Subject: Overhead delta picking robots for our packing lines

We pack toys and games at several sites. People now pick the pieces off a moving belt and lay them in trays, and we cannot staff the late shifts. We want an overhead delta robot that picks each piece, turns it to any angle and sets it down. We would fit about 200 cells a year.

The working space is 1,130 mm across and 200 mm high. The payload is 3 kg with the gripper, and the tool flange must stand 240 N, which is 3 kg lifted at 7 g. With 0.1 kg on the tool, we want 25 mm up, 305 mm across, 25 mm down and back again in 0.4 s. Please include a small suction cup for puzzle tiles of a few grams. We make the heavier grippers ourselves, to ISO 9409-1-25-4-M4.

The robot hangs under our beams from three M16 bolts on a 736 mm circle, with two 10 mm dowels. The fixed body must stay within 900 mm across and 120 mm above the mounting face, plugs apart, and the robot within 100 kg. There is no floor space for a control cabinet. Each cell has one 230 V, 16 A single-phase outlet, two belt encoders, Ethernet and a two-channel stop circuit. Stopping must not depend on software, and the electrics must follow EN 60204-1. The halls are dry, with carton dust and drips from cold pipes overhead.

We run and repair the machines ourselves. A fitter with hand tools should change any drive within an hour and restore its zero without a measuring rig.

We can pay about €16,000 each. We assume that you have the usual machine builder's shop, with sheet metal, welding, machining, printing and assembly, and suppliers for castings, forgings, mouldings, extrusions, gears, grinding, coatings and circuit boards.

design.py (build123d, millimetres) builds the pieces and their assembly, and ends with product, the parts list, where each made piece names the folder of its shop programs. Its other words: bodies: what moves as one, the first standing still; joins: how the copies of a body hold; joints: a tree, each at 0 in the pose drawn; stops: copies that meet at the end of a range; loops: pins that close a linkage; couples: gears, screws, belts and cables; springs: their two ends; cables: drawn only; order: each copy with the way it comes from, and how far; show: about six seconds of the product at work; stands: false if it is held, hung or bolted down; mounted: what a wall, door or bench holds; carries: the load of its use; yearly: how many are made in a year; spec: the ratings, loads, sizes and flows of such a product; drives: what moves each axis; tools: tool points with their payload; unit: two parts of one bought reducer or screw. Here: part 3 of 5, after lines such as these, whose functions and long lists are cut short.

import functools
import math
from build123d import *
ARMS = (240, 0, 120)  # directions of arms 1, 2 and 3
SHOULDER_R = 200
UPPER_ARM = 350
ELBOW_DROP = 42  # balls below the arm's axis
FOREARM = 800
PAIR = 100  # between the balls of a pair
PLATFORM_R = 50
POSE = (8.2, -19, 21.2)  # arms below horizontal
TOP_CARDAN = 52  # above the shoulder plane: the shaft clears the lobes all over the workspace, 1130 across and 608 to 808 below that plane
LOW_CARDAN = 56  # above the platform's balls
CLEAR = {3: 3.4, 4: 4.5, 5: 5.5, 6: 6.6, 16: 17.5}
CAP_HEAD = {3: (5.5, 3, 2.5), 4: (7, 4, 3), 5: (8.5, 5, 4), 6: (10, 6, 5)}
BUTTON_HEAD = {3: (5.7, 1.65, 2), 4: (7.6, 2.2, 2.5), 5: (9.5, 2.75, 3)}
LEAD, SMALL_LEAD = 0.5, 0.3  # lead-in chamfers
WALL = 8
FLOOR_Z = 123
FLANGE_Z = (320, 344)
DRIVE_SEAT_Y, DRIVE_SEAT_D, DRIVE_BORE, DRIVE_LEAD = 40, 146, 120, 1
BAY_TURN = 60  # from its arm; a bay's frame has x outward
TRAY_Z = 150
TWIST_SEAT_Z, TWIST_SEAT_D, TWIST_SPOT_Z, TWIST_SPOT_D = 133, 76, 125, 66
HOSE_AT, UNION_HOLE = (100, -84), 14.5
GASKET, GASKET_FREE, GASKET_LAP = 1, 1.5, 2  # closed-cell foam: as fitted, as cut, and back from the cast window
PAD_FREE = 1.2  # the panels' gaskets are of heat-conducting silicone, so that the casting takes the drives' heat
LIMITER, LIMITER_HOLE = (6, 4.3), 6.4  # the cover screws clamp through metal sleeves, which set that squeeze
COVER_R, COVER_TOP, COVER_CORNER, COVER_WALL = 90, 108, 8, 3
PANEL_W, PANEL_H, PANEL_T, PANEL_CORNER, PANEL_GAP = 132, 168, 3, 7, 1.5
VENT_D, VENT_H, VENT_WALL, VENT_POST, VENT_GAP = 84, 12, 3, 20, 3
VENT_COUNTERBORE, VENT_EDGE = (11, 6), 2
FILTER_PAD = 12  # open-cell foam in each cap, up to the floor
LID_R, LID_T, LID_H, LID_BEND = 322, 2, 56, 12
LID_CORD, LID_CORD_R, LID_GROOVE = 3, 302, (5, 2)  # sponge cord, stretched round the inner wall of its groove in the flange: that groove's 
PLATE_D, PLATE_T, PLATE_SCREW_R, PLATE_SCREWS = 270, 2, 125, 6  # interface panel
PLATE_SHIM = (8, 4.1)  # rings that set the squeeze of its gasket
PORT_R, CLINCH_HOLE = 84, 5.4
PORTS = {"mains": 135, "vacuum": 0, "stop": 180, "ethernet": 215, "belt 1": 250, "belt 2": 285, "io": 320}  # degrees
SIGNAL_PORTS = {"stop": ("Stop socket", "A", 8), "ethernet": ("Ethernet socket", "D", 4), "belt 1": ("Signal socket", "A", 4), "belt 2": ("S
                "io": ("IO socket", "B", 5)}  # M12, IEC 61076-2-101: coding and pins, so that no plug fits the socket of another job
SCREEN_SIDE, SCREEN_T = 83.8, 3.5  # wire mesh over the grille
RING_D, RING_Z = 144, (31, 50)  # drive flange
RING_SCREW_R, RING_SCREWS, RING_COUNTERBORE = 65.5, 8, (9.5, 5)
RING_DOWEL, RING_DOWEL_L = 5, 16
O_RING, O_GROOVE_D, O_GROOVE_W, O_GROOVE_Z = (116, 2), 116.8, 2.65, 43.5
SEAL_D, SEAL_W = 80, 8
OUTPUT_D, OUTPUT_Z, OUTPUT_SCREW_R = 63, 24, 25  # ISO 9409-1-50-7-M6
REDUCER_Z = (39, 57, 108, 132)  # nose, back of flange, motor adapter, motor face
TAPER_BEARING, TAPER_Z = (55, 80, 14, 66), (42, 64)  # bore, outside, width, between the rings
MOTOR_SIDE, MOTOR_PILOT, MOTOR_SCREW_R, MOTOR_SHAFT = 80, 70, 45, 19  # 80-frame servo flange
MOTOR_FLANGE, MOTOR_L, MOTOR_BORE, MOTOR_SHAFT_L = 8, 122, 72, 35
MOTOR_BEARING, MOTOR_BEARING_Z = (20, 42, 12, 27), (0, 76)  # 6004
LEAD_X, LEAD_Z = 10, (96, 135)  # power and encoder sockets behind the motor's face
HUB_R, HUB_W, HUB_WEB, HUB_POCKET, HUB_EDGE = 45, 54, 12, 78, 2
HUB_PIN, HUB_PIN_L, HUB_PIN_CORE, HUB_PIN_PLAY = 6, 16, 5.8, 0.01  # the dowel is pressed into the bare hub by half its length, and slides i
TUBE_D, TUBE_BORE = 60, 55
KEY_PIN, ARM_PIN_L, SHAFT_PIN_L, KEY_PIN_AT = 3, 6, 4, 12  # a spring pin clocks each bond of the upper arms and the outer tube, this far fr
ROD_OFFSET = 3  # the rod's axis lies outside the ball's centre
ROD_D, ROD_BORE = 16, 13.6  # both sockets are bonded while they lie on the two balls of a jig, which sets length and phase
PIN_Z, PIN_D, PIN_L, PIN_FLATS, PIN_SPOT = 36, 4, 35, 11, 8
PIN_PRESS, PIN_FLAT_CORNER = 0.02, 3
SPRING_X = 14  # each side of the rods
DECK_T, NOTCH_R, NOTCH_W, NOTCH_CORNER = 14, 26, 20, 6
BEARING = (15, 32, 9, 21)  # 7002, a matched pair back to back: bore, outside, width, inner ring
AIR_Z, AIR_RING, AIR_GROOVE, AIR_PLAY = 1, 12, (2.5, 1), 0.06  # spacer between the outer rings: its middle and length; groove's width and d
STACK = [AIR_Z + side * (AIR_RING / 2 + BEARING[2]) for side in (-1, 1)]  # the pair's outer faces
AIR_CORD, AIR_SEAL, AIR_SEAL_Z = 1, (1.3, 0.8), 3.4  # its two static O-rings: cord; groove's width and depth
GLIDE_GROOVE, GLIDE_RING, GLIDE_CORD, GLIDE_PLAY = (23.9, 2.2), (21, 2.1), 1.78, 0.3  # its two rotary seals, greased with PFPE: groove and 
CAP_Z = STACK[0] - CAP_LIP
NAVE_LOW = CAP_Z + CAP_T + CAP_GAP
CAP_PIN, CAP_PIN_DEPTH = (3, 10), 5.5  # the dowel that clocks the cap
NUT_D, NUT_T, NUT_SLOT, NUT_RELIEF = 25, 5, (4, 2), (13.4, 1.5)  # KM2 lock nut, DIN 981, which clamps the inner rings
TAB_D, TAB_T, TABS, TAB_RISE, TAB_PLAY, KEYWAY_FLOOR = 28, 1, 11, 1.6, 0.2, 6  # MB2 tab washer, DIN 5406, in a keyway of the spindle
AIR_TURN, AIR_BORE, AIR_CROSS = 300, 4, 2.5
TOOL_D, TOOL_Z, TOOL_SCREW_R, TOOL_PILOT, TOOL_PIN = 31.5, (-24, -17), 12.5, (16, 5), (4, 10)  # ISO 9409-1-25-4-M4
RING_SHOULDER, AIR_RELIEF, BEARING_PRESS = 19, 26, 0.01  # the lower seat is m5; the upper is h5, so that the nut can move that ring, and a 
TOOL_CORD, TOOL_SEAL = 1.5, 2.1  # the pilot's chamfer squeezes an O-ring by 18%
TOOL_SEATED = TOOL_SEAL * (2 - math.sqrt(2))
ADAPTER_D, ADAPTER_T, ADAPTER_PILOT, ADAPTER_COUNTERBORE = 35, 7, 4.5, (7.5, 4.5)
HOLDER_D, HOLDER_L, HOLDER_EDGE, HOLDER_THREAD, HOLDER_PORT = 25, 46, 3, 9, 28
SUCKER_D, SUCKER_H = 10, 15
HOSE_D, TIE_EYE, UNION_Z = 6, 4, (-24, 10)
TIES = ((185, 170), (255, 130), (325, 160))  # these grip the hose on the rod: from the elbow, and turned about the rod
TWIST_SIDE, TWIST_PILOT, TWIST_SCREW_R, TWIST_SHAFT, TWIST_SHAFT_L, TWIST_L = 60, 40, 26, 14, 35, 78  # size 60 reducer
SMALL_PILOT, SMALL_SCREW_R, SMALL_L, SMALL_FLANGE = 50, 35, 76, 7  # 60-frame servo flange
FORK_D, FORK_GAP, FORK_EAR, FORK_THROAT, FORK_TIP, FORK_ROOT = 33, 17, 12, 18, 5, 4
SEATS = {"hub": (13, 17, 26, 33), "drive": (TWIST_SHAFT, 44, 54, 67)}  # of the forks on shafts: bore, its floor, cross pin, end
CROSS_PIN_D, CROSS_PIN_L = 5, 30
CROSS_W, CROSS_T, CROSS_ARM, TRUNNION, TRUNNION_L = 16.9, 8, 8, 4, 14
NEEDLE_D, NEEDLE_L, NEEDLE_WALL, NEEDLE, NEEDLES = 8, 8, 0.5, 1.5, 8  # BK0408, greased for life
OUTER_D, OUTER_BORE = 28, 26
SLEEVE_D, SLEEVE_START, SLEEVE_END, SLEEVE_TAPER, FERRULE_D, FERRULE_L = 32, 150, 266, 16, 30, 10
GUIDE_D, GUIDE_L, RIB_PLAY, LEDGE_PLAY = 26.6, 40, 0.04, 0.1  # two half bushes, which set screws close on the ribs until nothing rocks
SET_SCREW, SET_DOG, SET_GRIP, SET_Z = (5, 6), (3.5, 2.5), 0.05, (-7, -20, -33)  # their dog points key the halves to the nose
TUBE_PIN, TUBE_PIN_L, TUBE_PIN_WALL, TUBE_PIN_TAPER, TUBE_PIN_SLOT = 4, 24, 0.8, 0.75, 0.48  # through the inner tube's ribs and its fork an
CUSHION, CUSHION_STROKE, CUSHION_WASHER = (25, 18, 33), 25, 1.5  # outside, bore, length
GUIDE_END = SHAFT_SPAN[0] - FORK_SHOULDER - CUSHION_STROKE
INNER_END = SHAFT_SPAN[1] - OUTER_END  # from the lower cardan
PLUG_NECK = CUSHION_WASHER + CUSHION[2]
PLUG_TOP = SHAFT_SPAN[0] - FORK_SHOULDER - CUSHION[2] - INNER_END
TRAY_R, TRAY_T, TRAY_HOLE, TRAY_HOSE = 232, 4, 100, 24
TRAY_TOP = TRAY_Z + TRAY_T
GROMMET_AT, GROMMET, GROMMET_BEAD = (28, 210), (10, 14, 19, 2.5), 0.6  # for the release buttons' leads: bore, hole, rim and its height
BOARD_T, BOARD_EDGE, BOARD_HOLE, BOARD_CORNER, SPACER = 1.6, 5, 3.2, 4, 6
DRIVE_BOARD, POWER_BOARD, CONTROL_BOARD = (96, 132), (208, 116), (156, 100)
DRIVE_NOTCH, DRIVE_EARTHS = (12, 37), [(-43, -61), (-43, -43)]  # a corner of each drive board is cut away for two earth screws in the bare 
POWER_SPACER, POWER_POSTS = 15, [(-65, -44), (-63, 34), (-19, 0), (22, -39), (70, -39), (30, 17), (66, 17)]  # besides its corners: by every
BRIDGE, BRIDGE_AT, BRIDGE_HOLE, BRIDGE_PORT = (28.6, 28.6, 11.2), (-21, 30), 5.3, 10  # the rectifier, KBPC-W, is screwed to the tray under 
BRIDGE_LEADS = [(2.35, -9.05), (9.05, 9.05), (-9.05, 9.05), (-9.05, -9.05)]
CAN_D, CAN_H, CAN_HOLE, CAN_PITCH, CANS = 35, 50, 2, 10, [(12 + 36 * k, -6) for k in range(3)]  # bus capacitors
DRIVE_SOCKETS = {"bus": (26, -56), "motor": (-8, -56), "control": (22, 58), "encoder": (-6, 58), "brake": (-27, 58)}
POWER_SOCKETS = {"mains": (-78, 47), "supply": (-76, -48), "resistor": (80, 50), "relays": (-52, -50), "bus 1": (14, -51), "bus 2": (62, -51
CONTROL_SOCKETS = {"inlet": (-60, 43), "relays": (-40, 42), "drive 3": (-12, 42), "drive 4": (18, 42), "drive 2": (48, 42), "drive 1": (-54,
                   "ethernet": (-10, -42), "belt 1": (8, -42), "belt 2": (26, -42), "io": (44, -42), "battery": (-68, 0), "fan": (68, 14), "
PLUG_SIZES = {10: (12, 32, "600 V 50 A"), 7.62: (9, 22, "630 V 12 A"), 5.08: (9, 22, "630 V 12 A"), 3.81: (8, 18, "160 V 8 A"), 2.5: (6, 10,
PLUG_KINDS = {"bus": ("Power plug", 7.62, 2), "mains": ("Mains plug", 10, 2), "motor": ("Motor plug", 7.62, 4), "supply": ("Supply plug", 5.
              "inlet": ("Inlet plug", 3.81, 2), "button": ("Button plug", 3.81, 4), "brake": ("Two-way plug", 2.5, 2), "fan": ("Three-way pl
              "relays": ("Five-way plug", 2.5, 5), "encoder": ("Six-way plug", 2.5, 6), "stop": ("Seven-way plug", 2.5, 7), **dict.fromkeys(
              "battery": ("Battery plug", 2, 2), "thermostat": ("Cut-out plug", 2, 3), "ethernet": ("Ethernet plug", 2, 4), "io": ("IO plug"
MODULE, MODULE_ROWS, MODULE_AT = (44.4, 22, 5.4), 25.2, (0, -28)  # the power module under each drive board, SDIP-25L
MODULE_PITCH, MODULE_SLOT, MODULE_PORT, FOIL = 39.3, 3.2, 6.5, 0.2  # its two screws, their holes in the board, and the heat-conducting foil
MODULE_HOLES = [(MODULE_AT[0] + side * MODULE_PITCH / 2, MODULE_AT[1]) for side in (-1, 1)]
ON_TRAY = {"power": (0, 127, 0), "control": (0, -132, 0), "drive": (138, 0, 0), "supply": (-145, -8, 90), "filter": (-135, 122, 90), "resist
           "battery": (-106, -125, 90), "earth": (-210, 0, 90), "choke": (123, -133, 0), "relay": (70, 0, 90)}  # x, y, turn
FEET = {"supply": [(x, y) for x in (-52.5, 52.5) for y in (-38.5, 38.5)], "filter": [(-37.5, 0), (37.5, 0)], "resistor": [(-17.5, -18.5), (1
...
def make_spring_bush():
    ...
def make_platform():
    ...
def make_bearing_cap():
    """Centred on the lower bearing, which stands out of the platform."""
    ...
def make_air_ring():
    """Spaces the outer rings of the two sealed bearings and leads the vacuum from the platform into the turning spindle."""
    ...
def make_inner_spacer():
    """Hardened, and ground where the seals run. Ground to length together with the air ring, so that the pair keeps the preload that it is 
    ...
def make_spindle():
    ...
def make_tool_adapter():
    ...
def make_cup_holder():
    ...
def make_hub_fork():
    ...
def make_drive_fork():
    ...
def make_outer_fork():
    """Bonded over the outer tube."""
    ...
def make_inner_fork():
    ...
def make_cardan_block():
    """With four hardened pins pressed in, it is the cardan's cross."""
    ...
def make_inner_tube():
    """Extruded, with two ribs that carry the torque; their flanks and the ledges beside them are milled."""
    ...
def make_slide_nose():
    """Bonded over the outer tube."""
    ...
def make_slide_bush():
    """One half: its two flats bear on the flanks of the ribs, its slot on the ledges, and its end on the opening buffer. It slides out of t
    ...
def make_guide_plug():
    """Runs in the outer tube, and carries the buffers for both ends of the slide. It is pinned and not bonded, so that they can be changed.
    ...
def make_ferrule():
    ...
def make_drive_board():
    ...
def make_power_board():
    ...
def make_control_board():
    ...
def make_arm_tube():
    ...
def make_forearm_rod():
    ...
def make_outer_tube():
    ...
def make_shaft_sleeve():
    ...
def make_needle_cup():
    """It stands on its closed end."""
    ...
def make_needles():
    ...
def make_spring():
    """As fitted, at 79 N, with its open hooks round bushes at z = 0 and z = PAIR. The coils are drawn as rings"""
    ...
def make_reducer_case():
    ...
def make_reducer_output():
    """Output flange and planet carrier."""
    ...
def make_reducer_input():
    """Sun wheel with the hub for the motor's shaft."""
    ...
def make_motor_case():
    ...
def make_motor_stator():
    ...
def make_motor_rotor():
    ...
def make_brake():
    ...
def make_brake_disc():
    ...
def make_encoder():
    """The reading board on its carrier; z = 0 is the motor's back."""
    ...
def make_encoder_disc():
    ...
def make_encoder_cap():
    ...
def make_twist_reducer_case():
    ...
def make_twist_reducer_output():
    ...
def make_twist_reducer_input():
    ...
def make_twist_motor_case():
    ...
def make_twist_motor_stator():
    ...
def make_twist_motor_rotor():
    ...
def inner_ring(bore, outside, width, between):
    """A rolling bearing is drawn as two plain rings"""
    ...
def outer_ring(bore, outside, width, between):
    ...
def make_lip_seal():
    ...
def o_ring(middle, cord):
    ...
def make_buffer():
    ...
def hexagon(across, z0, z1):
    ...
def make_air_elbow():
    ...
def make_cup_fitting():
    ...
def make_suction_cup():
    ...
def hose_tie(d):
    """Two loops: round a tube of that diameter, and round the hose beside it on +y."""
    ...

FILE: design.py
# ---------------------------------------------------------------- bought: electrical units

def make_supply():
    (length, width, height), step = SUPPLY, 17
    with BuildPart() as supply:
        Box(length, width, 3.5, align=UP)
        with Locations((-step / 2, 0, 0)):
            Box(length - step, width, height, align=UP)
        with Locations(((length - step) / 2, 0, 0)):
            Box(step, 68, SUPPLY_TERMINAL, align=UP)
            with GridLocations(0, 9.5, 1, 8):
                Box(step, 1.5, height - 5, align=UP)
        with Locations((-step / 2, 0, height)):
            with GridLocations(8, 0, 12, 1):
                Box(4, width - 20, 2, mode=Mode.SUBTRACT)
        add(drills(FEET["supply"], 3, 0, 3), mode=Mode.SUBTRACT)
    return supply.part


def footed(name, size):
    """A case on a foot plate with its screw holes."""
    xs, ys = zip(*FEET[name])
    with BuildPart() as unit:
        Box(*size, align=UP)
        fillet(unit.edges().filter_by(Axis.X).group_by(Axis.Z)[-1], 4)
        Box(max(size[0], 2 * max(xs) + 10), max(size[1], 2 * max(ys) + 10), FOOT_T, align=UP)
        add(drills(FEET[name], CLEAR[4], 0, FOOT_T), mode=Mode.SUBTRACT)
    return unit.part


def make_power_module():
    """Screwed down on its foil; the board goes over its two rows of leads, which are soldered last."""
    with BuildPart() as module:
        with Locations((0, 0, FOIL - SPACER)):
            Box(*MODULE, align=UP)
        with Locations((0, 0, -2)):
            Box(MODULE[0] - 3, MODULE_ROWS, 0.6, align=UP)
        with Locations(*[(0, side * MODULE_ROWS / 2, 0) for side in (-1, 1)]):
            Box(MODULE[0] - 3, 0.6, 2, align=DOWN)
        with BuildSketch():
            with GridLocations(MODULE_PITCH + MODULE_SLOT, 0, 2, 1):
                SlotCenterToCenter(MODULE_SLOT, MODULE_SLOT)
        extrude(amount=-SPACER, mode=Mode.SUBTRACT)
    return module.part


def make_rectifier():
    """Screwed down on heat-conducting paste; the board goes over its four leads, which are soldered last."""
    with BuildPart() as bridge:
        Box(*BRIDGE, align=UP)
        fillet(bridge.edges().filter_by(Axis.Z), 3)
        add(drills(BRIDGE_LEADS, 1, BRIDGE[2], POWER_SPACER))
        add(drills([(0, 0)], BRIDGE_HOLE, 0, BRIDGE[2]), mode=Mode.SUBTRACT)
    return bridge.part


def make_bus_capacitor():
    with BuildPart() as can:
        Cylinder(CAN_D / 2, CAN_H, align=UP)
        chamfer(can.edges().filter_by(GeomType.CIRCLE), LEAD)
    return can.part


def make_thermal_foil():
    with BuildPart() as foil:
        Box(*MODULE[:2], FOIL, align=UP)
        with GridLocations(MODULE_PITCH, 0, 2, 1):
            Hole(MODULE_SLOT / 2)
    return foil.part


def board_plug(pitch, pins):
    """A shrouded header with its latched plug in it."""
    width, height, _ = PLUG_SIZES[pitch]
    with BuildPart() as plug:
        Box(pins * pitch + 2, width, height * 0.7, align=UP)
        Box(pins * pitch, width - 2, height, align=UP)
        with Locations((0, width / 2 - 1, 0)):
            Box(pitch, 2, height - 1, align=UP)  # key
    return plug.part


def make_fan_frame():
    with BuildPart() as frame:
        with BuildSketch(Plane.XY, Plane.XY.offset(FAN_T - FAN_FLANGE)):
            RectangleRounded(FAN_SIDE, FAN_SIDE, 3.5)
        extrude(amount=FAN_FLANGE)
        Cylinder(FAN_SIDE / 2 - 0.2, FAN_T, align=UP)
        Cylinder(FAN_BORE / 2, FAN_T, align=UP, mode=Mode.SUBTRACT)
        Cylinder(FAN_HUB / 2, 3, align=UP)
        with PolarLocations(0, 2, angular_range=180):
            Box(FAN_BORE + 1, 4, 3, align=UP)
        add(drills(FAN_HOLES, 4.3, 0, FAN_T), mode=Mode.SUBTRACT)
    return frame.part


def make_fan_rotor():
    with BuildPart() as rotor:
        add(drills([(0, 0)], FAN_HUB, 3, FAN_T - 0.5))
        with Locations((0, 0, FAN_T / 2 + 1.5)):
            with PolarLocations((FAN_HUB + FAN_BORE) / 4 - 3, 7):
                Box((FAN_BORE - FAN_HUB) / 2, 20, 1.2, rotation=(50, 0, 0))
    return rotor.part


def make_fan_screen():
    """Its frame; the mesh is left undrawn"""
    with BuildPart() as screen:
        with BuildSketch():
            RectangleRounded(SCREEN_SIDE, SCREEN_SIDE, 5)
            Circle(FAN_BORE / 2, mode=Mode.SUBTRACT)
            with Locations(*FAN_HOLES):
                Circle(CLEAR[4] / 2, mode=Mode.SUBTRACT)
        extrude(amount=SCREEN_T)
    return screen.part


@functools.cache
def panel_socket(thread, flange, face, mouth, pins, keys=1):
    """A round keyed socket; its flange bears on z = 0."""
    recess = sleeve(mouth, mouth - 3.6, face - 9, face)
    with BuildPart() as socket:
        Cylinder(thread / 2, PORT_TAIL, align=DOWN)
        Cylinder(flange / 2, face, align=UP)
        chamfer(socket.edges().sort_by(Axis.Z)[-1], LEAD)
        add(recess, mode=Mode.SUBTRACT)
        add(drills(circle_of(mouth / 5, pins), mouth / 10, face - 8, face) + drills(circle_of(mouth / 2 - 1.8, keys, 90), 1.2, face - 8, face), mode=Mode.SUBTRACT)
    return socket.part


def make_release_button():
    with BuildPart() as button:
        Cylinder(9, 2, align=UP)
        chamfer(button.edges().sort_by(Axis.Z)[-1], 0.8)
        Cylinder(6, 2.3, align=UP)
        Cylinder(8, PORT_TAIL, align=DOWN)
    return button.part


def ring_terminal(d):
    (ring, hole, reach), (barrel, length) = LUGS[d], LUG_SLEEVE
    with BuildPart() as lug:
        Cylinder(ring / 2, LUG_LEAF, align=UP)
        Box(reach - length + 1, 4, LUG_LEAF, align=(Align.MIN, Align.CENTER, Align.MIN))
        add(drills([(0, barrel / 2 + 0.1)], barrel, reach - length, reach, Plane.YZ))
        Cylinder(hole / 2, LUG_LEAF, align=UP, mode=Mode.SUBTRACT)
    return lug.part


def make_angled_lug():
    (ring, hole, _), (barrel, length), (reach, top) = LUGS[4], LUG_SLEEVE, LUG_ANGLED
    with BuildPart() as lug:
        Cylinder(ring / 2, LUG_LEAF, align=UP)
        Box(reach, 4, LUG_LEAF, align=(Align.MIN, Align.CENTER, Align.MIN))
        with Locations((reach, 0, 0)):
            Box(LUG_LEAF, 4, top - length, align=UP)
        add(drills([(reach, 0)], barrel, top - length, top))
        Cylinder(hole / 2, LUG_LEAF, align=UP, mode=Mode.SUBTRACT)
    return lug.part


def lock_washer(d):
    """Pressed flat."""
    outside, bore, thickness = LOCK_WASHERS[d]
    return sleeve(outside, bore, 0, thickness)


def make_grommet():
    (bore, hole, rim), lip = (d / 2 for d in GROMMET[:3]), GROMMET[3]
    return revolved([(bore, -lip), (hole - GROMMET_BEAD, -lip), (hole + GROMMET_BEAD, 0), (hole, 0), (hole, TRAY_T), (rim, TRAY_T), (rim, TRAY_T + lip, 2), (bore, TRAY_T + lip)])


def make_earth_stud():
    with BuildPart() as stud:
        Cylinder(2, 10, align=UP)
        chamfer(stud.edges().sort_by(Axis.Z)[-1], LEAD)
    return stud.part


@functools.cache
def bar_tie(bundle):
    """A cable tie round a bundle along x and the bar below it."""
    length, width, height = TIE_HEAD
    with BuildPart() as tie:
        with BuildSketch(Plane.YZ) as strap:
            Circle(bundle / 2)
            with Locations((0, -(bundle + FRAME_T) / 2)):
                Rectangle(FRAME_W, FRAME_T)
            held = make_hull(mode=Mode.REPLACE)
            offset(strap.faces(), TIE_T)
            add(held, mode=Mode.SUBTRACT)
        extrude(amount=TIE_W / 2, both=True)
        with Locations((0, 0, -bundle / 2 - FRAME_T)):
            Box(width, length, height, align=DOWN)
    return tie.part


@functools.cache
def loop_tie(bundle):
    """A cable tie round a bundle along x."""
    length, width, height = TIE_HEAD
    with BuildPart() as tie:
        with BuildSketch(Plane.YZ):
            Circle(bundle / 2 + TIE_T)
            Rectangle(bundle / 2 + TIE_T, bundle / 2 + TIE_T, align=Align.MAX)
            Circle(bundle / 2, mode=Mode.SUBTRACT)
            Rectangle(bundle / 2, bundle / 2, align=Align.MAX, mode=Mode.SUBTRACT)
        extrude(amount=TIE_W / 2, both=True)
        with Locations((0, -(bundle + height) / 2, -(bundle + TIE_T) / 2)):
            Box(width, height, length)
    return tie.part


def over_eye(bundle):
    """From the seat of a tie's screw eye to the middle of its bundle."""
    return Pos(0, (bundle + TIE_LUG[0]) / 2 + TIE_HEAD[2], (bundle + TIE_T + TIE_HEAD[0]) / 2)


@functools.cache
def eye_tie(bundle):
    """The same with a screw eye at its head."""
    strap, (across, thick) = loop_tie(bundle), TIE_LUG
    with BuildPart() as tie:
        add(strap)
        with BuildSketch(Plane(over_eye(bundle).inverse())):
            Circle(across / 2)
            Rectangle(TIE_HEAD[1], across / 2, align=(Align.CENTER, Align.MIN))
            Circle(CLEAR[TIE_POST[0]] / 2, mode=Mode.SUBTRACT)
        extrude(amount=thick)
    return tie.part


def standoff(d, across, height):
    blank, depth = hexagon(across, 0, height), POST_TAP * d
    with BuildPart() as post:
        add(blank)
        with Locations((0, 0, 0), (0, 0, height - depth)):
            Cylinder(d / 2, depth, align=UP, mode=Mode.SUBTRACT)
    return post.part


# ---------------------------------------------------------------- bought: fasteners

@functools.cache
def screw(d, length, button=False):
    """ISO 4762, or with button ISO 7380."""
    across, high, key = (BUTTON_HEAD if button else CAP_HEAD)[d]
    crown = [(across / 2, 0.15 * high), (0.455 * across, 0.4 * high), (0.205 * across, high)] if button else [(across / 2, 0.9 * high), (0.45 * across, high)]
    socket = hexagon(key, 0.45 * high, high)
    with BuildPart() as part:
        revolve(Plane.XZ * rounded_outline([(0, -length), (0.38 * d, -length), (d / 2, 0.12 * d - length), (d / 2, 0), (across / 2, 0), *crown, (0, high)]), Axis.Z)
        add(socket, mode=Mode.SUBTRACT)
    return part.part


@functools.cache
def nut(d, across, high):
    blank = hexagon(across, 0, high)
    with BuildPart() as part:
        add(blank)
        Cylinder(d / 2, high, align=UP, mode=Mode.SUBTRACT)
    return part.part


@functools.cache
def dowel(d, length):
    with BuildPart() as pin:
        Cylinder(d / 2, length, align=UP)
        chamfer(pin.edges().filter_by(GeomType.CIRCLE), d / 10)
    return pin.part


@functools.cache
def spring_pin(d, length):
    """ISO 8752, as fitted, about its middle."""
    with BuildPart() as pin:
        Cylinder(d / 2, length)
        chamfer(pin.edges().filter_by(GeomType.CIRCLE), d / 10)
        Cylinder(0.3 * d, length, mode=Mode.SUBTRACT)
        Box(0.6, d, length, align=(Align.CENTER, Align.MAX, Align.CENTER), mode=Mode.SUBTRACT)
    return pin.part


def make_tube_pin():
    """ISO 8752, as fitted, down from one end."""
    with BuildPart() as pin:
        with Locations((0, 0, -TUBE_PIN_L / 2)):
            Cylinder(TUBE_PIN / 2, TUBE_PIN_L)
            chamfer(pin.edges().filter_by(GeomType.CIRCLE), TUBE_PIN_TAPER, 0.5 * TUBE_PIN_WALL)
            Cylinder(TUBE_PIN / 2 - TUBE_PIN_WALL, TUBE_PIN_L, mode=Mode.SUBTRACT)
        with Locations((0, -TUBE_PIN / 2, -TUBE_PIN_L / 2)):
            Box(TUBE_PIN_SLOT, TUBE_PIN, TUBE_PIN_L, mode=Mode.SUBTRACT)
    return pin.part


def make_set_screw():
    """ISO 4028; z = 0 is the shoulder of its dog point."""
    (d, length), (dog, dog_l) = SET_SCREW, SET_DOG
    socket = hexagon(d / 2, length - dog_l - 2, length - dog_l)
    with BuildPart() as part:
        Cylinder(d / 2, length - dog_l, align=UP)
        Cylinder(dog / 2, dog_l, align=DOWN)
        add(socket, mode=Mode.SUBTRACT)
    return part.part


def board_spacer(length):
    with BuildPart() as spacer:
        Cylinder(3, length, align=UP)
        chamfer(spacer.edges().filter_by(GeomType.CIRCLE), 0.2)
        Cylinder(BOARD_HOLE / 2, length, align=UP, mode=Mode.SUBTRACT)
        chamfer(spacer.edges().filter_by(GeomType.CIRCLE).sort_by(SortBy.RADIUS)[:2], 0.15)
    return spacer.part


def make_grooved_pin():
    """ISO 8740. The ridges beside its three grooves reach 4.25 and bite into socket and bushes; they are spread round it"""
    blank = dowel(PIN_D + 2 * PIN_PRESS, PIN_L)
    with BuildPart() as pin:
        add(blank)
        with PolarLocations(PIN_D / 2, 3):
            Box(0.5, 0.5, PIN_L, rotation=(0, 0, 45), align=UP, mode=Mode.SUBTRACT)
    return pin.part


def make_lock_nut():
    """ISO 10511, M4."""
    blank, insert = nut(4, 7, 3.2), sleeve(6.6, 4, 3.2, 5)
    with BuildPart() as part:
        add([blank, insert])
    return part.part


def make_clinch_nut():
    with BuildPart() as part:
        Cylinder(3.95, 2, align=UP)
        Cylinder(CLINCH_HOLE / 2, 0.9, align=DOWN)
        Cylinder(2, 6, mode=Mode.SUBTRACT)
    return part.part


def make_spindle_nut():
    with BuildPart() as part:
        Cylinder(NUT_D / 2, NUT_T, align=UP)
        chamfer(part.edges().sort_by(Axis.Z)[0], (NUT_D - BEARING[3]) / 2)
        Cylinder(BEARING[0] / 2, NUT_T, align=UP, mode=Mode.SUBTRACT)
        with PolarLocations(NUT_D / 2, 4):
            Box(2 * NUT_SLOT[1], NUT_SLOT[0], NUT_T, align=UP, mode=Mode.SUBTRACT)
    return part.part


def make_tab_washer():
    """As fitted: its tongue lies in the spindle's keyway, and one tab is bent up into a slot of the nut."""
    bore, root, rim, width = (BEARING[0] + TAB_PLAY) / 2, BEARING[3] / 2, TAB_D / 2, NUT_SLOT[0] - TAB_PLAY
    outward = (Align.MIN, Align.CENTER, Align.MIN)
    with BuildPart() as washer:
        revolve(Plane.XZ * rounded_outline([(bore, 0), (root, 0), (rim, TAB_RISE), (rim, TAB_RISE + TAB_T), (root, TAB_T), (bore, TAB_T)]), Axis.Z)
        with PolarLocations(root + LEAD, TABS, 180 / TABS):
            Box(rim, 3, NUT_T, align=outward, mode=Mode.SUBTRACT)
        with Locations((root + TAB_PLAY, 0, 0)):
            Box(rim, 2 * width, NUT_T, align=outward, mode=Mode.SUBTRACT)
            with Locations((0, 0, TAB_T / 2)):
                Box(TAB_T, width, rim - root, align=outward)
        with Locations((KEYWAY_FLOOR + TAB_PLAY / 2, 0, 0)):
            Box(NUT_SLOT[1], width, TAB_T, align=outward)
    return washer.part


# ---------------------------------------------------------------- places

def platform_centre():
    """The lower of the two points that all three forearms reach, from the middle of the shoulder plane."""
    a, b, c = ((Rot(0, 0, arm) * Pos(SHOULDER_R - PLATFORM_R, 0, 0) * Rot(0, angle, 0) * Pos(UPPER_ARM, 0, -ELBOW_DROP)).position for arm, angle in zip(ARMS, POSE))
    p, q = a - c, b - c
    normal = p.cross(q)
    middle = c + (q * p.dot(p) - p * q.dot(q)).cross(normal) / (2 * normal.dot(normal))
    return middle - normal.normalized() * math.copysign(math.sqrt(FOREARM ** 2 - (middle - a).length ** 2), normal.Z)


PICK_DEPTH = -platform_centre().Z
HEIGHT = PICK_DEPTH - TOOL_Z[0] + ADAPTER_T + HOLDER_L + SUCKER_H  # shoulder plane above the belt, which is z = 0
BASE = Pos(0, 0, HEIGHT)
FLIP = Rot(180, 0, 0)
ALONG_X = Rot(0, 90, 0)
SQUEEZED = Pos(0, 0, (GASKET - GASKET_FREE) / 2)  # gaskets and O-rings are drawn as they are before they are squeezed
LOBES = [BASE * Rot(0, 0, arm) for arm in ARMS]
DRIVES = [lobe * DRIVE_PLANE.location for lobe in LOBES]
MOTORS = [drive * Pos(0, 0, REDUCER_Z[3]) for drive in DRIVES]
ENCODERS = [motor * Pos(0, 0, MOTOR_L) for motor in MOTORS]
OUTPUTS = [drive * Rot(0, 0, angle) for drive, angle in zip(DRIVES, POSE)]
CRANKS = [lobe * Pos(SHOULDER_R, 0, 0) * Rot(0, angle, 0) for lobe, angle in zip(LOBES, POSE)]
ELBOWS = [crank * Pos(UPPER_ARM, 0, -ELBOW_DROP) for crank in CRANKS]
COVERS = [lobe * COVER_PLANE.location for lobe in LOBES]
PANELS = [lobe * PANEL_PLANE.location for lobe in LOBES]
TANGENTS = [Vector(*polar(1, arm + 90)) for arm in ARMS]
SIDES = (1, -1)


def spot(place, x=0, y=0, z=0):
    return (place * Pos(x, y, z)).position


def way(place, x=0, y=0, z=0):
    return spot(place, x, y, z) - place.position


DECK = BASE * Pos(platform_centre())
WRISTS = [DECK * Rot(0, 0, arm) * Pos(PLATFORM_R, 0, 0) for arm in ARMS]
STUDS = [bar * Pos(0, side * PAIR / 2, 0) * Rot(side * 90, 0, 0) for bar in ELBOWS + WRISTS for side in SIDES]


def socket_place(k):
    """Sockets 0 to 5 sit on the elbows' balls, 6 to 11 on the platform's."""
    along = (STUDS[(k + 6) % 12].position - STUDS[k].position).normalized()
    return Plane(STUDS[k].position, way(STUDS[k], z=-1).cross(along), along).location


SOCKETS = [socket_place(k) for k in range(12)]
PINS = [socket * Pos(0, 0, PIN_Z) for socket in SOCKETS]
SPRINGS = [Plane(spot(PINS[k], x=side * SPRING_X), way(PINS[k], x=1), way(STUDS[k], z=1)).location for k in range(0, 12, 2) for side in SIDES]
TWIST = BASE * Pos(0, 0, TWIST_SEAT_Z)
TWIST_MOTOR = TWIST * Pos(0, 0, TWIST_L)
TOP_FORK, LOW_FORK = BASE * Pos(0, 0, TOP_CARDAN), DECK * Pos(0, 0, LOW_CARDAN) * FLIP
SHAFT = LOW_FORK.position - TOP_FORK.position
SHAFT_PINS = SHAFT.cross(Vector(1, 0, 0)).normalized()  # both forks of the shaft lie in one plane
OUTER, INNER = Plane(TOP_FORK.position, SHAFT_PINS, SHAFT).location, Plane(LOW_FORK.position, SHAFT_PINS, -SHAFT).location
BLOCKS = [Plane(end.position, (1, 0, 0), Vector(1, 0, 0).cross(SHAFT_PINS)).location for end in (TOP_FORK, LOW_FORK)]
TRUNNIONS = [end * Rot(0, side * 90, 0) for end in (TOP_FORK, OUTER, INNER, LOW_FORK) for side in SIDES]
NOSE, PLUG = OUTER * Pos(0, 0, GUIDE_END), INNER * Pos(0, 0, INNER_END)
HALVES = [NOSE, NOSE * Rot(0, 0, 180)]
ADAPTER = DECK * Pos(0, 0, TOOL_Z[0])
SUCKER = ADAPTER * Pos(0, 0, -ADAPTER_T - HOLDER_L)
ROTARY_UNION = DECK * Pos(0, 0, AIR_Z) * Rot(0, 0, AIR_TURN)
AIR_SEALS = [ROTARY_UNION * Pos(0, 0, side * AIR_SEAL_Z) for side in SIDES]
AIR_ELBOW = DECK * Plane((*polar(NOTCH_R, AIR_TURN), AIR_Z), (0, 0, 1), (*polar(1, AIR_TURN), 0)).location
ROD_TIES = [SOCKETS[2] * Pos(0, ROD_OFFSET, z) * Rot(0, 0, turn) for z, turn in TIES]
TRAY = {name: BASE * Pos(x, y, TRAY_TOP) * Rot(0, 0, turn) for name, (x, y, turn) in ON_TRAY.items()}
POWER, CONTROL = TRAY["power"] * Pos(0, 0, POWER_SPACER), TRAY["control"] * Pos(0, 0, SPACER)
SERVOS = [seat * Pos(0, 0, SPACER) for seat in (*(panel * Pos(0, 0, GASKET) * SINK_PLANE.location for panel in PANELS), TRAY["drive"])]
BOARDS = [*((servo, DRIVE_BOARD, DRIVE_SOCKETS) for servo in SERVOS), (CONTROL, CONTROL_BOARD, CONTROL_SOCKETS), (POWER, POWER_BOARD, POWER_SOCKETS)]
BOARD_SEATS = [board * Pos(*hole) for board, size, _ in BOARDS[:-1] for hole in board_holes(size)]
BOARD_SCREWS = [(k, board * Pos(*hole, BOARD_T)) for k, (board, size, _) in enumerate(BOARDS[:-1]) for hole in board_holes(size) if k >= len(PANELS) or hole not in TIE_CORNERS]
BOARD_POSTS = [servo * Pos(*hole, BOARD_T) * Rot(0, 0, turn) for servo in SERVOS[:len(PANELS)] for hole, turn in zip(TIE_CORNERS, (0, 180))]
PLATE = BASE * Pos(0, 0, PLATE_Z)
PLATE_POSTS = [PLATE * Pos(x, y) * Rot(0, 0, heading) * FLIP for x, y, heading, _ in PLATE_TIES.values()]
PORT = {name: PLATE * Pos(*polar(PORT_R, turn), PLATE_T) for name, turn in PORTS.items()}
UNDER_PORT = Pos(0, 0, -PLATE_T) * FLIP
FLOOR_UNION = BASE * Pos(*HOSE_AT, FLOOR_Z + WALL)
EARTH = BASE * Pos(*EARTH_AT, TRAY_TOP) * Rot(0, 0, 185)
EARTH_STUDS = [PLATE * Pos(*LID_EARTH, -LID_T - GASKET) * Rot(0, 180, 0), PLATE * Pos(*PLATE_EARTH, 0) * Rot(0, 180, 0)]
MOTOR_EARTHS, PANEL_EARTHS = ([servo * Pos(*at, -SPACER) * Rot(0, 0, 90) for servo in servos] for at, servos in zip(DRIVE_EARTHS, (SERVOS, SERVOS[:3])))


def plug_kind(name):
    return PLUG_KINDS[name.split()[0]]


PLUGS = {kind: [(k, board * Pos(*at, BOARD_T)) for k, (board, _, sockets) in enumerate(BOARDS) for name, at in sockets.items() if plug_kind(name) == kind] for kind in PLUG_KINDS.values()}


def copies(piece, places, *within):
    """The piece at each place, or at each of several spots within each place."""
    return [place * inner * piece for place in places for inner in within or [Pos()]]


def pattern(points, z, turn=Rot(0, 0, 0)):
    return [Pos(x, y, z) * turn for x, y in points]


def plugs(job):
    return copies(board_plug(*PLUG_KINDS[job][1:]), [place for _, place in PLUGS[PLUG_KINDS[job]]])


def signal_socket(port):
    _, coding, pins = SIGNAL_PORTS[port]
    return PORT[port] * panel_socket(16, 20, 4, 12, pins, 2 if coding == "D" else 1)


# ---------------------------------------------------------------- harness

def end(place, x=0, y=0, z=0, out=(0, 0, 1)):
    """Where a lead leaves a part, and which way."""
    return spot(place, x, y, z), way(place, *out)


def plug_end(board, name):
    place, _, sockets = BOARDS[board]
    return end(place, *sockets[name], BOARD_T + PLUG_SIZES[plug_kind(name)[1]][1])


def port_end(name, depth=PORT_TAIL):
    return end(PORT[name], z=-depth, out=(0, 0, -1))


def supply_end(terminal):
    return end(TRAY["supply"], SUPPLY[0] / 2 - 8, 9.5 * terminal, SUPPLY_TERMINAL)


def angled_end(lug):
    return end(lug, LUG_ANGLED[0], 0, LUG_ANGLED[1])


def lug_end(lug, d):
    return end(lug, LUGS[d][2], 0, LUG_SLEEVE[0] / 2, (1, 0, 0))


def bar_end(terminal):
    return end(TRAY["earth"], (terminal - (EARTH_WAYS - 1) / 2) * EARTH_PITCH, 0, EARTH_BAR[2])


def button_end(k):
    x, y = BUTTONS[k]
    return end(BASE, x - 8, y, FLOOR_Z + PORT_TAIL - 2, (-1, 0, 0))


def twist_end(side):
    return end(TWIST_MOTOR, side * LEAD_X, -TWIST_SIDE / 2 - 7, SMALL_L)


def motor_earth(k):
    """The earth core leaves the motor's lead at its plug, and goes straight to a screw of its own."""
    (x, y), (_, pitch, _) = DRIVE_SOCKETS["motor"], PLUG_KINDS["motor"]
    return 3, YELLOW, end(SERVOS[k], x - pitch, y, BOARD_T + PLUG_SIZES[pitch][1]), angled_end(MOTOR_EARTHS[k])


def motor_leads(k):
    """They rise off the motor at once, to the tray's fingers, and go on by the service loops to the bay panel."""
    def in_lobe(x, y, z):
        return *turned_by((x, y), ARMS[k]), z

    motor, row, back, n = MOTORS[k], -MOTOR_SIDE / 2 - 7, (0, 0, -1), k + 1
    return {
        f"motor {n}": (7, ORANGE, end(motor, LEAD_X - 3, row, LEAD_Z[0] - 8, back), plug_end(k, "motor"), f"J{n}b", f"J{n}a", in_lobe(225, 180, 270), f"U{n}", f"G{n}", in_lobe(170, 205, 180)),
        f"brake {n}": (4, SHEATH, end(motor, LEAD_X + 4, row, LEAD_Z[0] - 8, back), plug_end(k, "brake"), f"J{n}b", f"J{n}a", in_lobe(195, 160, 230), f"U{n}", f"G{n}"),
        f"encoder {n}": (6, GREEN, end(motor, -LEAD_X, row, LEAD_Z[1] - 8, back), plug_end(k, "encoder"), in_lobe(185, 205, 65), in_lobe(190, 160, 75), f"K{n}b", f"K{n}a", in_lobe(195, 155, 145), in_lobe(175, 140, 250), f"A{n}", f"V{n}", f"H{n}"),
    }


def on_frame(place, side):
    return BASE * place * Pos(0, 0, FRAME_Z + FRAME_T / 2) * Rot(90 - side * 90, 0, 0) * Pos(0, 0, FRAME_T / 2)


def bay_holds(k):
    """Motor leads rise by the ties J and the encoder's by K. The power loop runs through U to G on the panel, the signal loop from A through V to H."""
    bay, n, top = LOBES[k] * Rot(0, 0, BAY_TURN), k + 1, Pos(0, 0, TIE_POST[2])
    loops = {"A": ("bar", on_frame(along_bar(f"bay {n}", BAY_BAR_Y[2] - BAY_BAR_Y[0] - FRAME_PAD), ON_TOP)), "V": ("loop", bay * Pos(SIGNAL_LACE) * Rot(0, 0, -90)),
             "H": ("eye", BOARD_POSTS[2 * k + 1] * top), "U": ("loop", bay * Pos(POWER_LACE) * Rot(0, -90, 0)), "G": ("eye", BOARD_POSTS[2 * k] * top)}
    return {**{f"{name}{n}": (*hold, BAY_CLOCKS[name]) for name, hold in loops.items()},
            **{f"{name}{n}{level}": ("bar", BASE * finger * Pos(FINGER_BEND + TRAY_T, 0, z) * ALONG_X, BAY_CLOCKS[name]) for name, finger in zip("JK", FINGERS[2 * k:]) for level, z in zip("ab", FINGER_TIES)}}


def laid(sizes):
    """The bundle that leads of these diameters make side by side inside a strap, and the angle at which each lies."""
    for bundle in (b for b in BUNDLES if b >= sum(sorted(sizes)[-2:])):
        if len(sizes) == 1:
            return bundle, [0]
        gaps = [2 * math.degrees(math.asin(math.sqrt(a * b / ((bundle - a) * (bundle - b))))) for a, b in zip(sizes, sizes[1:] + sizes[:1])]
        if sum(gaps) <= 361:
            return bundle, [360 * sum(gaps[:n]) / sum(gaps) for n in range(len(sizes))]

def bundle_at(hold):
    """A bundle's size, its middle, and the place of each lead in it."""
    kind, place, clock = HOLDS[hold]
    sizes = {name: row[0] for name, row in LEADS.items() if hold in row[4:]}
    bundle, turns = laid(list(sizes.values()))
    middle = place * {"bar": Pos(0, 0, bundle / 2), "eye": over_eye(bundle)}.get(kind, Pos())
    return bundle, middle, {name: middle * Pos(0, *polar((bundle - d) / 2, clock + math.copysign(turn, clock))) for (name, d), turn in zip(sizes.items(), turns)}


def ties(kind, bundle):
    return copies(TIE_SHAPES[kind](bundle), [middle for hold, (size, middle, _) in TIED.items() if (HOLDS[hold][0], size) == (kind, bundle)])


def tie_name(hold):
    return f"{HOLDS[hold][0].capitalize()} tie {TIED[hold][0]}"


def tie_copies(holds):
    return [f"{tie_name(hold)}-{[other for other in HOLDS if tie_name(other) == tie_name(hold)].index(hold) + 1}" for hold in holds]


TIE_SHAPES = {"bar": bar_tie, "eye": eye_tie, "loop": loop_tie}
ORANGE, GREEN, GREY, YELLOW, HOSE = "orange plastic", "green plastic", "grey plastic", "yellow plastic", "#ddd8dc plastic"
BROWN, RED, LIGHT_BLUE, SHEATH = "brown plastic", "red plastic", "blue plastic", "black rubber"
DRIVE_4, CONTROL_NO, POWER_NO = 3, 4, 5
# What holds the leads: its kind, its place with x along them, and the angle of the first
HOLDS = {
    **{name: ("bar", on_frame(Rot(0, 0, turn) * Pos(FRAME_R, 0) * Rot(0, 0, 90), BENEATH), clock) for name, (turn, clock) in RING_TIES.items()},
    **{name: ("bar", on_frame(along_bar(bar, distance), side), clock) for name, (bar, distance, side, clock) in BAR_TIES.items()},
    **{name: ("eye", post * Pos(0, 0, TIE_POST[2]), PLATE_TIES[name][-1]) for name, post in zip(PLATE_TIES, PLATE_POSTS)},
    **{name: ("loop", BASE * Pos(x, y, LOOM_LACE_Z) * Rot(0, side * 90, 0), clock) for (name, (x, y, clock)), side in zip(LOOM_LACES.items(), SIDES)},
    **{name: hold for k in range(len(ARMS)) for name, hold in bay_holds(k).items()},
    "grommet": ("hole", BASE * Pos(*GROMMET_AT, TRAY_Z + TRAY_T / 2) * Rot(0, -90, 0), GROMMET_CLOCK),
}
# Each lead: diameter, colour, its two ends, then the ties and the corners (x, y, z) that it passes. The leads lie round each bundle in this order
LEADS = {
    # Mains, bus, motors and earth
    "mains": (7, BROWN, port_end("mains"), end(TRAY["filter"], -20, 0, FILTER[2]), "P3", "L2", "M1", (-105, 115, 255)),
    "earth 1": (3, YELLOW, bar_end(1), angled_end(PANEL_EARTHS[0]), "D1", "D2", (-60, 60, 240), "D3", "N1", "N2", "N3", (240, 55, 220), "R1", (245, -50, 240), "R12", "R11", "R10", "U1", "G1"),
    "interface earth": (3, YELLOW, lug_end(EARTH_STUDS[1], 4), bar_end(4), "P3", "L2", "M1", (-85, 90, 240), "W3", "D1"),
    "lid earth": (3, YELLOW, lug_end(EARTH_STUDS[0], 4), bar_end(3), (-255, -120, 225), "R9"),
    "housing earth": (3, YELLOW, lug_end(EARTH, 5), bar_end(0), (-200, -80, 165)),
    "supply earth": (3, YELLOW, supply_end(0), bar_end(6), (-155, 40, 235)),
    "0 V earth": (3, YELLOW, supply_end(1), bar_end(7), (-160, 45, 225)),
    "mains earth": (3.5, YELLOW, port_end("mains"), bar_end(5), "P3", "L2", "M1", (-80, 95, 235), "W3", "D1"),
    "earth 3": (3, YELLOW, bar_end(8), angled_end(PANEL_EARTHS[2]), "R8", "U3", "G3"),
    "to choke": (7, BROWN, end(TRAY["filter"], 20, 0, FILTER[2]), end(TRAY["choke"], 25, 0, CHOKE[2]), "R6", "R5", "R4", "R3", (200, 170, 230), "R2", "R1", "R12", (220, -130, 225)),
    "earth 2": (3, YELLOW, bar_end(9), angled_end(PANEL_EARTHS[1]), "R8", "R7", "R6", "R5", "R4", "R3", "U2", "G2"),
    "from choke": (7, BROWN, end(TRAY["choke"], 5, 0, CHOKE[2]), plug_end(POWER_NO, "mains"), "R12", "R1", "R2", "R3", "R4", "R5"),
    "supply": (5, BROWN, plug_end(POWER_NO, "supply"), supply_end(-1), (-135, 55, 200)),
    "resistor": (5, "white plastic", plug_end(POWER_NO, "resistor"), end(TRAY["resistor"], 22, 0, RESISTOR[2])),
    "bus 4": (6, RED, plug_end(POWER_NO, "bus 4"), plug_end(DRIVE_4, "bus"), "N2", "N3", "R1", (240, -20, 230)),
    "bus 2": (6, RED, plug_end(POWER_NO, "bus 2"), plug_end(1, "bus"), (100, 105, 240), "E3", (130, 190, 235), "R3", "U2", "G2", (160, 195, 175)),
    "bus 3": (6, RED, plug_end(POWER_NO, "bus 3"), plug_end(2, "bus"), "D3", (-55, 30, 220), "D2", "D1", "R8", "U3", "G3", (-255, 40, 175)),
    "bus 1": (6, RED, plug_end(POWER_NO, "bus 1"), plug_end(0, "bus"), "N1", "N2", "N3", "R1", "R12", (220, -135, 235), "R11", "R10", "U1", "G1", (90, -240, 175)),
    "motor 4": (7, ORANGE, twist_end(1), plug_end(DRIVE_4, "motor"), (35, -130, 225), "T1"),
    **{f"motor earth {k + 1}": motor_earth(k) for k in range(len(SERVOS))},
    # 24 V, signals and vacuum
    "vacuum": (HOSE_D, HOSE, port_end("vacuum", -UNION_Z[0]), end(FLOOR_UNION, z=UNION_Z[1]), "P1", "P2", "L1", "S1", "S2", (10, -115, 250), "S3", (60, -70, 220)),
    "fan": (3, SHEATH, end(PLATE, 0, -FAN_SIDE / 2, -FAN_T / 2, (0, -1, 0)), plug_end(CONTROL_NO, "fan"), "P2", "L1", "S1", "S2", "S3", (65, -100, 245)),
    "stop": (5, LIGHT_BLUE, port_end("stop"), end(TRAY["relay"], 35, 0, RELAY[2]), "P2", "L1", "S1", "S2", "S3", "E1", "E2", (115, 50, 290)),
    "ethernet": (5, LIGHT_BLUE, port_end("ethernet"), plug_end(CONTROL_NO, "ethernet"), "P2", "L1", "S1", "S2", (-10, -145, 260)),
    "belt 1": (5, LIGHT_BLUE, port_end("belt 1"), plug_end(CONTROL_NO, "belt 1"), "P2", "L1", "S1", "S2", (-5, -145, 245)),
    "belt 2": (5, LIGHT_BLUE, port_end("belt 2"), plug_end(CONTROL_NO, "belt 2"), "P2", "L1", "S1", "S2", (0, -135, 265)),
    "io": (5, LIGHT_BLUE, port_end("io"), plug_end(CONTROL_NO, "io"), "P1", "P2", "L1", "S1", "S2", "S3", (55, -165, 205)),
    "control 2": (5, GREY, plug_end(CONTROL_NO, "drive 2"), plug_end(1, "control"), (70, -100, 265), "E1", "E2", "F1", "A2", "V2", "H2"),
    "thermostat": (3, "white plastic", end(TRAY["resistor"], -22, 0, RESISTOR[2]), plug_end(CONTROL_NO, "thermostat"), (140, 105, 265), "F1", "E2", "E1", (55, -115, 235)),
    "24 V": (5, RED, supply_end(2), plug_end(CONTROL_NO, "inlet"), (-175, 40, 245), "F2", "W2", "W1", (-115, -105, 260)),
    "relays": (5, GREY, plug_end(POWER_NO, "relays"), plug_end(CONTROL_NO, "relays"), (-80, 50, 255), "W2", "W1", (-50, -85, 240)),
    "battery plus": (1.5, RED, end(TRAY["battery"], 24, 0, BATTERY[2]), plug_end(CONTROL_NO, "battery")),
    "battery minus": (1.5, SHEATH, end(TRAY["battery"], -24, 0, BATTERY[2]), plug_end(CONTROL_NO, "battery")),
    "control 1": (5, GREY, plug_end(CONTROL_NO, "drive 1"), plug_end(0, "control"), (-55, -235, 255), "A0", (15, -200, 260), "A1", "V1", "H1"),
    "safety": (5, GREY, end(TRAY["relay"], -35, 0, RELAY[2]), plug_end(CONTROL_NO, "stop"), "E1", "S3", (5, -160, 240)),
    "control 3": (5, GREY, plug_end(CONTROL_NO, "drive 3"), plug_end(2, "control"), (-45, -95, 235), "W1", "W2", "F2", "A3", "V3", "H3"),
    "control 4": (5, GREY, plug_end(CONTROL_NO, "drive 4"), plug_end(DRIVE_4, "control"), (5, -150, 245), "S3", (110, -115, 260), "E1", "E2", (125, 30, 245)),
    "button 1": (3, SHEATH, button_end(0), plug_end(CONTROL_NO, "button"), (30, 160, 145), "grommet", (35, 180, 255), "B1", "B2", (105, 60, 265), "E2", "E1", (60, -105, 240)),
    "encoder 4": (6, GREEN, twist_end(-1), plug_end(DRIVE_4, "encoder"), "S3", (100, -110, 260), "E1", "E2", (110, 60, 280)),
    "button 2": (3, SHEATH, button_end(1), plug_end(CONTROL_NO, "button"), (40, 160, 140), "grommet", (35, 185, 255), "B1", "B2", (80, 70, 265), "E2", "E1", (70, -115, 260)),
    "button 3": (3, SHEATH, button_end(2), plug_end(CONTROL_NO, "button"), "grommet", (30, 175, 250), "B1", "B2", (90, 45, 275), "E2", "E1", (65, -110, 250)),
    **{name: row for k in range(len(ARMS)) for name, row in motor_leads(k).items()},
}
TIED = {hold: bundle_at(hold) for hold in HOLDS}
LANES = {hold: lanes for hold, (_, _, lanes) in TIED.items()}


if __name__ == "__main__":
    assembly = Compound(children=[
        BASE * make_housing(),  # Housing-1
        *copies(make_cover_gasket(), COVERS, SQUEEZED),  # Cover gasket
        *copies(make_motor_cover(), COVERS, Pos(0, 0, GASKET)),  # Motor cover
        *copies(screw(4, 10, True), COVERS, *pattern(COVER_SCREWS, GASKET + COVER_WALL)),  # Cover screw
        *copies(make_panel_gasket(), PANELS, Pos(0, 0, (GASKET - PAD_FREE) / 2)),  # Panel gasket
        *copies(make_bay_panel(), PANELS, Pos(0, 0, GASKET)),  # Bay panel
        *copies(screw(4, 10, True), PANELS, *pattern(PANEL_SCREWS, GASKET + PANEL_T)),  # Panel screw
        *copies(sleeve(*LIMITER, 0, GASKET + COVER_WALL), COVERS, *pattern(COVER_SCREWS, 0)),  # Cover sleeve
        *copies(sleeve(*LIMITER, 0, GASKET + PANEL_T), PANELS, *pattern(PANEL_SCREWS, 0)),  # Panel sleeve
        *copies(make_vent_cap(), [BASE], *pattern(VENTS, FLOOR_Z - VENT_GAP - VENT_H)),  # Vent cap
        *copies(make_filter_pad(), [BASE], *pattern(VENTS, FLOOR_Z - FILTER_PAD)),  # Filter pad
        *copies(screw(6, 16), [BASE], *pattern(VENTS, FLOOR_Z - VENT_GAP - VENT_H + VENT_COUNTERBORE[1], FLIP)),  # Vent screw
        BASE * Pos(0, 0, FLANGE_Z[1]) * make_lid(),  # Lid-1
        BASE * Pos(0, 0, FLANGE_Z[1] - LID_GROOVE[1] / 2) * o_ring(2 * LID_CORD_R - LID_GROOVE[0] + LID_CORD, LID_CORD),  # Lid seal-1
        *copies(screw(4, 10, True), [BASE], *pattern(LID_HOLES, FLANGE_Z[1] + LID_T)),  # Lid screw
        *copies(make_clinch_nut(), [PLATE], *pattern(PLATE_HOLES, -LID_T - GASKET, FLIP)),  # Clinch nut
        PLATE * Pos(0, 0, -GASKET) * SQUEEZED * make_interface_gasket(),  # Interface gasket-1
        *copies(sleeve(*PLATE_SHIM, 0, GASKET), [PLATE], *pattern(PLATE_HOLES, -GASKET)),  # Interface shim
        PLATE * make_interface_panel(),  # Interface panel-1
        *copies(screw(4, 8, True), [PLATE], *pattern(PLATE_HOLES, PLATE_T)),  # Interface screw

        *copies(make_drive_flange(), DRIVES),  # Drive flange
        *copies(o_ring((O_GROOVE_D + DRIVE_BORE) / 2, O_RING[1]), DRIVES, Pos(0, 0, O_GROOVE_Z + O_GROOVE_W / 2)),  # O-ring
        *copies(make_lip_seal(), DRIVES, Pos(0, 0, REDUCER_Z[0] - SEAL_W)),  # Lip seal
        *copies(screw(5, 16), DRIVES, *pattern(RING_HOLES, RING_Z[0] + RING_COUNTERBORE[1], FLIP)),  # Flange screw
        *copies(dowel(RING_DOWEL, RING_DOWEL_L), DRIVES, Pos(*RING_PIN, RING_Z[0] + 2)),  # Flange dowel
        *copies(make_stop_post(), DRIVES, Pos(*BUFFER, DRIVE_SEAT_Y) * FLIP),  # Stop post
        *copies(make_buffer(), DRIVES, Pos(*BUFFER, DRIVE_SEAT_Y) * FLIP),  # Stop buffer
        *copies(make_reducer_case(), DRIVES),  # Reducer case
        *copies(make_reducer_output(), OUTPUTS),  # Reducer output
        *copies(make_reducer_input(), DRIVES),  # Reducer sun
        *copies(inner_ring(*TAPER_BEARING), DRIVES, *[Pos(0, 0, z) for z in TAPER_Z]),  # Output bearing cone
        *copies(outer_ring(*TAPER_BEARING), DRIVES, *[Pos(0, 0, z) for z in TAPER_Z]),  # Output bearing cup
        *copies(screw(5, 16), DRIVES, *pattern(REDUCER_HOLES, REDUCER_Z[1])),  # Reducer screw
        *copies(make_motor_case(), MOTORS),  # Motor case
        *copies(make_motor_stator(), MOTORS),  # Motor stator
        *copies(make_motor_rotor(), MOTORS),  # Motor rotor
        *copies(inner_ring(*MOTOR_BEARING), MOTORS, *[Pos(0, 0, z) for z in MOTOR_BEARING_Z]),  # Rotor bearing inner
        *copies(outer_ring(*MOTOR_BEARING), MOTORS, *[Pos(0, 0, z) for z in MOTOR_BEARING_Z]),  # Rotor bearing outer
        *copies(make_brake(), MOTORS),  # Brake
        *copies(make_brake_disc(), MOTORS),  # Brake disc
        *copies(make_encoder(), ENCODERS),  # Encoder
        *copies(make_encoder_disc(), ENCODERS),  # Encoder disc
        *copies(make_encoder_cap(), ENCODERS),  # Encoder cap
        *copies(screw(5, 20), MOTORS, *pattern(MOTOR_HOLES, MOTOR_FLANGE)),  # Motor screw

        *copies(make_arm_hub(), CRANKS),  # Arm hub
        *copies(screw(6, 20), OUTPUTS, *pattern(HUB_HOLES, OUTPUT_Z - HUB_WEB, FLIP)),  # Hub screw
        *copies(dowel(HUB_PIN, HUB_PIN_L), OUTPUTS, Pos(*HUB_DOWEL, OUTPUT_Z - HUB_PIN_L / 2)),  # Hub dowel
        *copies(make_arm_tube(), CRANKS, ALONG_X),  # Arm tube
        *copies(make_elbow_head(), CRANKS, Pos(UPPER_ARM, 0, 0)),  # Elbow head
        *copies(spring_pin(KEY_PIN, ARM_PIN_L), CRANKS, *pattern(ARM_PINS, (TUBE_D - ARM_PIN_L) / 2)),  # Arm pin
        *copies(make_ball_stud(), STUDS),  # Ball stud
        *copies(make_socket(), SOCKETS),  # Socket
        *copies(make_socket_cup(), SOCKETS, Rot(-90, 0, 0)),  # Socket cup
        *copies(make_forearm_rod(), SOCKETS[:6], Pos(0, ROD_OFFSET, 0)),  # Forearm rod
        *copies(make_grooved_pin(), PINS, ALONG_X * Pos(0, 0, -PIN_L / 2)),  # Anchor pin
        *copies(make_spring_bush(), PINS, *[Rot(0, side * 90, 0) * Pos(0, 0, PIN_FLATS / 2) for side in SIDES]),  # Spring bush
        *copies(make_spring(), SPRINGS),  # Forearm spring

        DECK * make_platform(),  # Platform-1
        *copies(inner_ring(*BEARING), [DECK], Pos(0, 0, STACK[0]), Pos(0, 0, STACK[1] - BEARING[2])),  # Spindle bearing inner
        *copies(outer_ring(*BEARING), [DECK], Pos(0, 0, STACK[0]), Pos(0, 0, STACK[1] - BEARING[2])),  # Spindle bearing outer
        ROTARY_UNION * make_air_ring(),  # Air ring-1
        ROTARY_UNION * make_inner_spacer(),  # Inner spacer-1
        *copies(sleeve(GLIDE_RING[0], RING_SHOULDER, -GLIDE_RING[1] / 2, GLIDE_RING[1] / 2), AIR_SEALS),  # Spindle seal
        *copies(o_ring((GLIDE_RING[0] + GLIDE_GROOVE[0]) / 2, GLIDE_CORD), AIR_SEALS),  # Seal energiser
        *copies(o_ring(BEARING[1] - AIR_SEAL[1], AIR_CORD), AIR_SEALS),  # Air ring seal
        DECK * make_bearing_cap(),  # Bearing cap-1
        DECK * Pos(*CAP_DOWEL, NAVE_LOW + CAP_PIN_DEPTH - CAP_PIN[1]) * dowel(*CAP_PIN),  # Cap dowel-1
        *copies(screw(3, 12), [DECK], *pattern(CAP_HOLES, CAP_Z, FLIP)),  # Cap screw
        DECK * Pos(0, 0, STACK[1]) * make_tab_washer(),  # Tab washer-1
        DECK * Pos(0, 0, STACK[1] + TAB_T) * make_spindle_nut(),  # Spindle nut-1
        DECK * make_spindle(),  # Spindle-1
        ADAPTER * Pos(0, 0, TOOL_SEATED / 2) * o_ring(TOOL_PILOT[0] + TOOL_SEATED, TOOL_CORD),  # Tool seal-1
        ADAPTER * make_tool_adapter(),  # Tool adapter-1
        ADAPTER * Pos(*TOOL_DOWEL, TOOL_PIN[0] - TOOL_PIN[1]) * dowel(*TOOL_PIN),  # Tool dowel-1
        *copies(screw(4, 8), [ADAPTER], *pattern(TOOL_HOLES, ADAPTER_COUNTERBORE[1] - ADAPTER_T, FLIP)),  # Tool screw
        ADAPTER * Pos(0, 0, -ADAPTER_T) * make_cup_holder(),  # Cup holder-1
        SUCKER * make_cup_fitting(),  # Cup fitting-1
        SUCKER * make_suction_cup(),  # Suction cup-1
        AIR_ELBOW * make_air_elbow(),  # Air elbow-1
        *copies(hose_tie(ROD_D), ROD_TIES),  # Rod tie

        TWIST * make_twist_reducer_case(),  # Twist reducer case-1
        TWIST * make_twist_reducer_output(),  # Twist reducer output-1
        TWIST * make_twist_reducer_input(),  # Twist reducer sun-1
        *copies(screw(5, 16), [BASE], *pattern(TWIST_HOLES, TWIST_SPOT_Z, FLIP)),  # Twist reducer screw
        TWIST_MOTOR * make_twist_motor_case(),  # Twist motor case-1
        TWIST_MOTOR * make_twist_motor_stator(),  # Twist motor stator-1
        TWIST_MOTOR * make_twist_motor_rotor(),  # Twist motor rotor-1
        TWIST_MOTOR * Pos(0, 0, SMALL_L) * make_encoder(),  # Twist encoder-1
        TWIST_MOTOR * Pos(0, 0, SMALL_L) * make_encoder_disc(),  # Twist encoder disc-1
        *copies(screw(4, 16), [TWIST_MOTOR], *pattern(SMALL_HOLES, SMALL_FLANGE)),  # Twist motor screw
        TOP_FORK * make_drive_fork(),  # Drive fork-1
        LOW_FORK * make_hub_fork(),  # Hub fork-1
        *copies(spring_pin(CROSS_PIN_D, CROSS_PIN_L), [TOP_FORK * Pos(0, 0, SEATS["drive"][2]), LOW_FORK * Pos(0, 0, SEATS["hub"][2])], Rot(-90, 0, 90)),  # Cross pin
        *copies(make_cardan_block(), BLOCKS),  # Cardan block
        *copies(dowel(TRUNNION, TRUNNION_L), TRUNNIONS, Pos(0, 0, FORK_D / 2 - NEEDLE_WALL - TRUNNION_L)),  # Cardan pin
        *copies(make_needle_cup(), TRUNNIONS, Pos(0, 0, FORK_D / 2) * FLIP),  # Needle bearing cup
        *copies(make_needles(), TRUNNIONS, Pos(0, 0, FORK_D / 2) * FLIP),  # Needle bearing needles
        OUTER * make_outer_fork(),  # Outer fork-1
        OUTER * make_outer_tube(),  # Outer tube-1
        OUTER * make_shaft_sleeve(),  # Shaft sleeve-1
        OUTER * Pos(0, 0, SLEEVE_END) * make_ferrule(),  # Ferrule-1
        NOSE * make_slide_nose(),  # Slide nose-1
        *copies(spring_pin(KEY_PIN, SHAFT_PIN_L), [OUTER], *[Pos((OUTER_BORE + SHAFT_PIN_L) / 2, *at) * ALONG_X for at in SHAFT_KEYS]),  # Shaft pin
        *copies(make_slide_bush(), HALVES),  # Slide bush
        *copies(make_set_screw(), HALVES, *[Pos(0, GUIDE_D / 2, z) * Rot(-90, 0, 0) for z in SET_Z]),  # Bush screw
        INNER * make_inner_fork(),  # Inner fork-1
        INNER * make_inner_tube(),  # Inner tube-1
        *copies(make_tube_pin(), [INNER], *[Pos(TUBE_PIN_L / 2, *at) * ALONG_X * Rot(0, 0, 90) for at in TUBE_PINS]),  # Tube pin
        PLUG * make_guide_plug(),  # Guide plug-1
        PLUG * sleeve(*CUSHION[:2], 0, CUSHION_WASHER),  # Cushion washer-1
        PLUG * sleeve(*CUSHION[:2], CUSHION_WASHER, PLUG_NECK),  # Opening buffer-1
        PLUG * Pos(0, 0, PLUG_TOP) * sleeve(*CUSHION[:2], 0, CUSHION[2]),  # Closing buffer-1

        BASE * Pos(0, 0, TRAY_Z) * make_tray(),  # Tray-1
        *copies(screw(5, 12), [BASE], *pattern(TRAY_HOLES, TRAY_TOP)),  # Tray screw
        *copies(make_drive_board(), SERVOS),  # Drive board
        *copies(make_power_module(), SERVOS, Pos(*MODULE_AT)),  # Power module

        *copies(make_thermal_foil(), SERVOS, Pos(*MODULE_AT, -SPACER)),  # Thermal foil
        *copies(screw(3, 10), SERVOS, *pattern(MODULE_HOLES, FOIL + MODULE[2] - SPACER)),  # Module screw
        POWER * make_power_board(),  # Power board-1
        CONTROL * make_control_board(),  # Control board-1
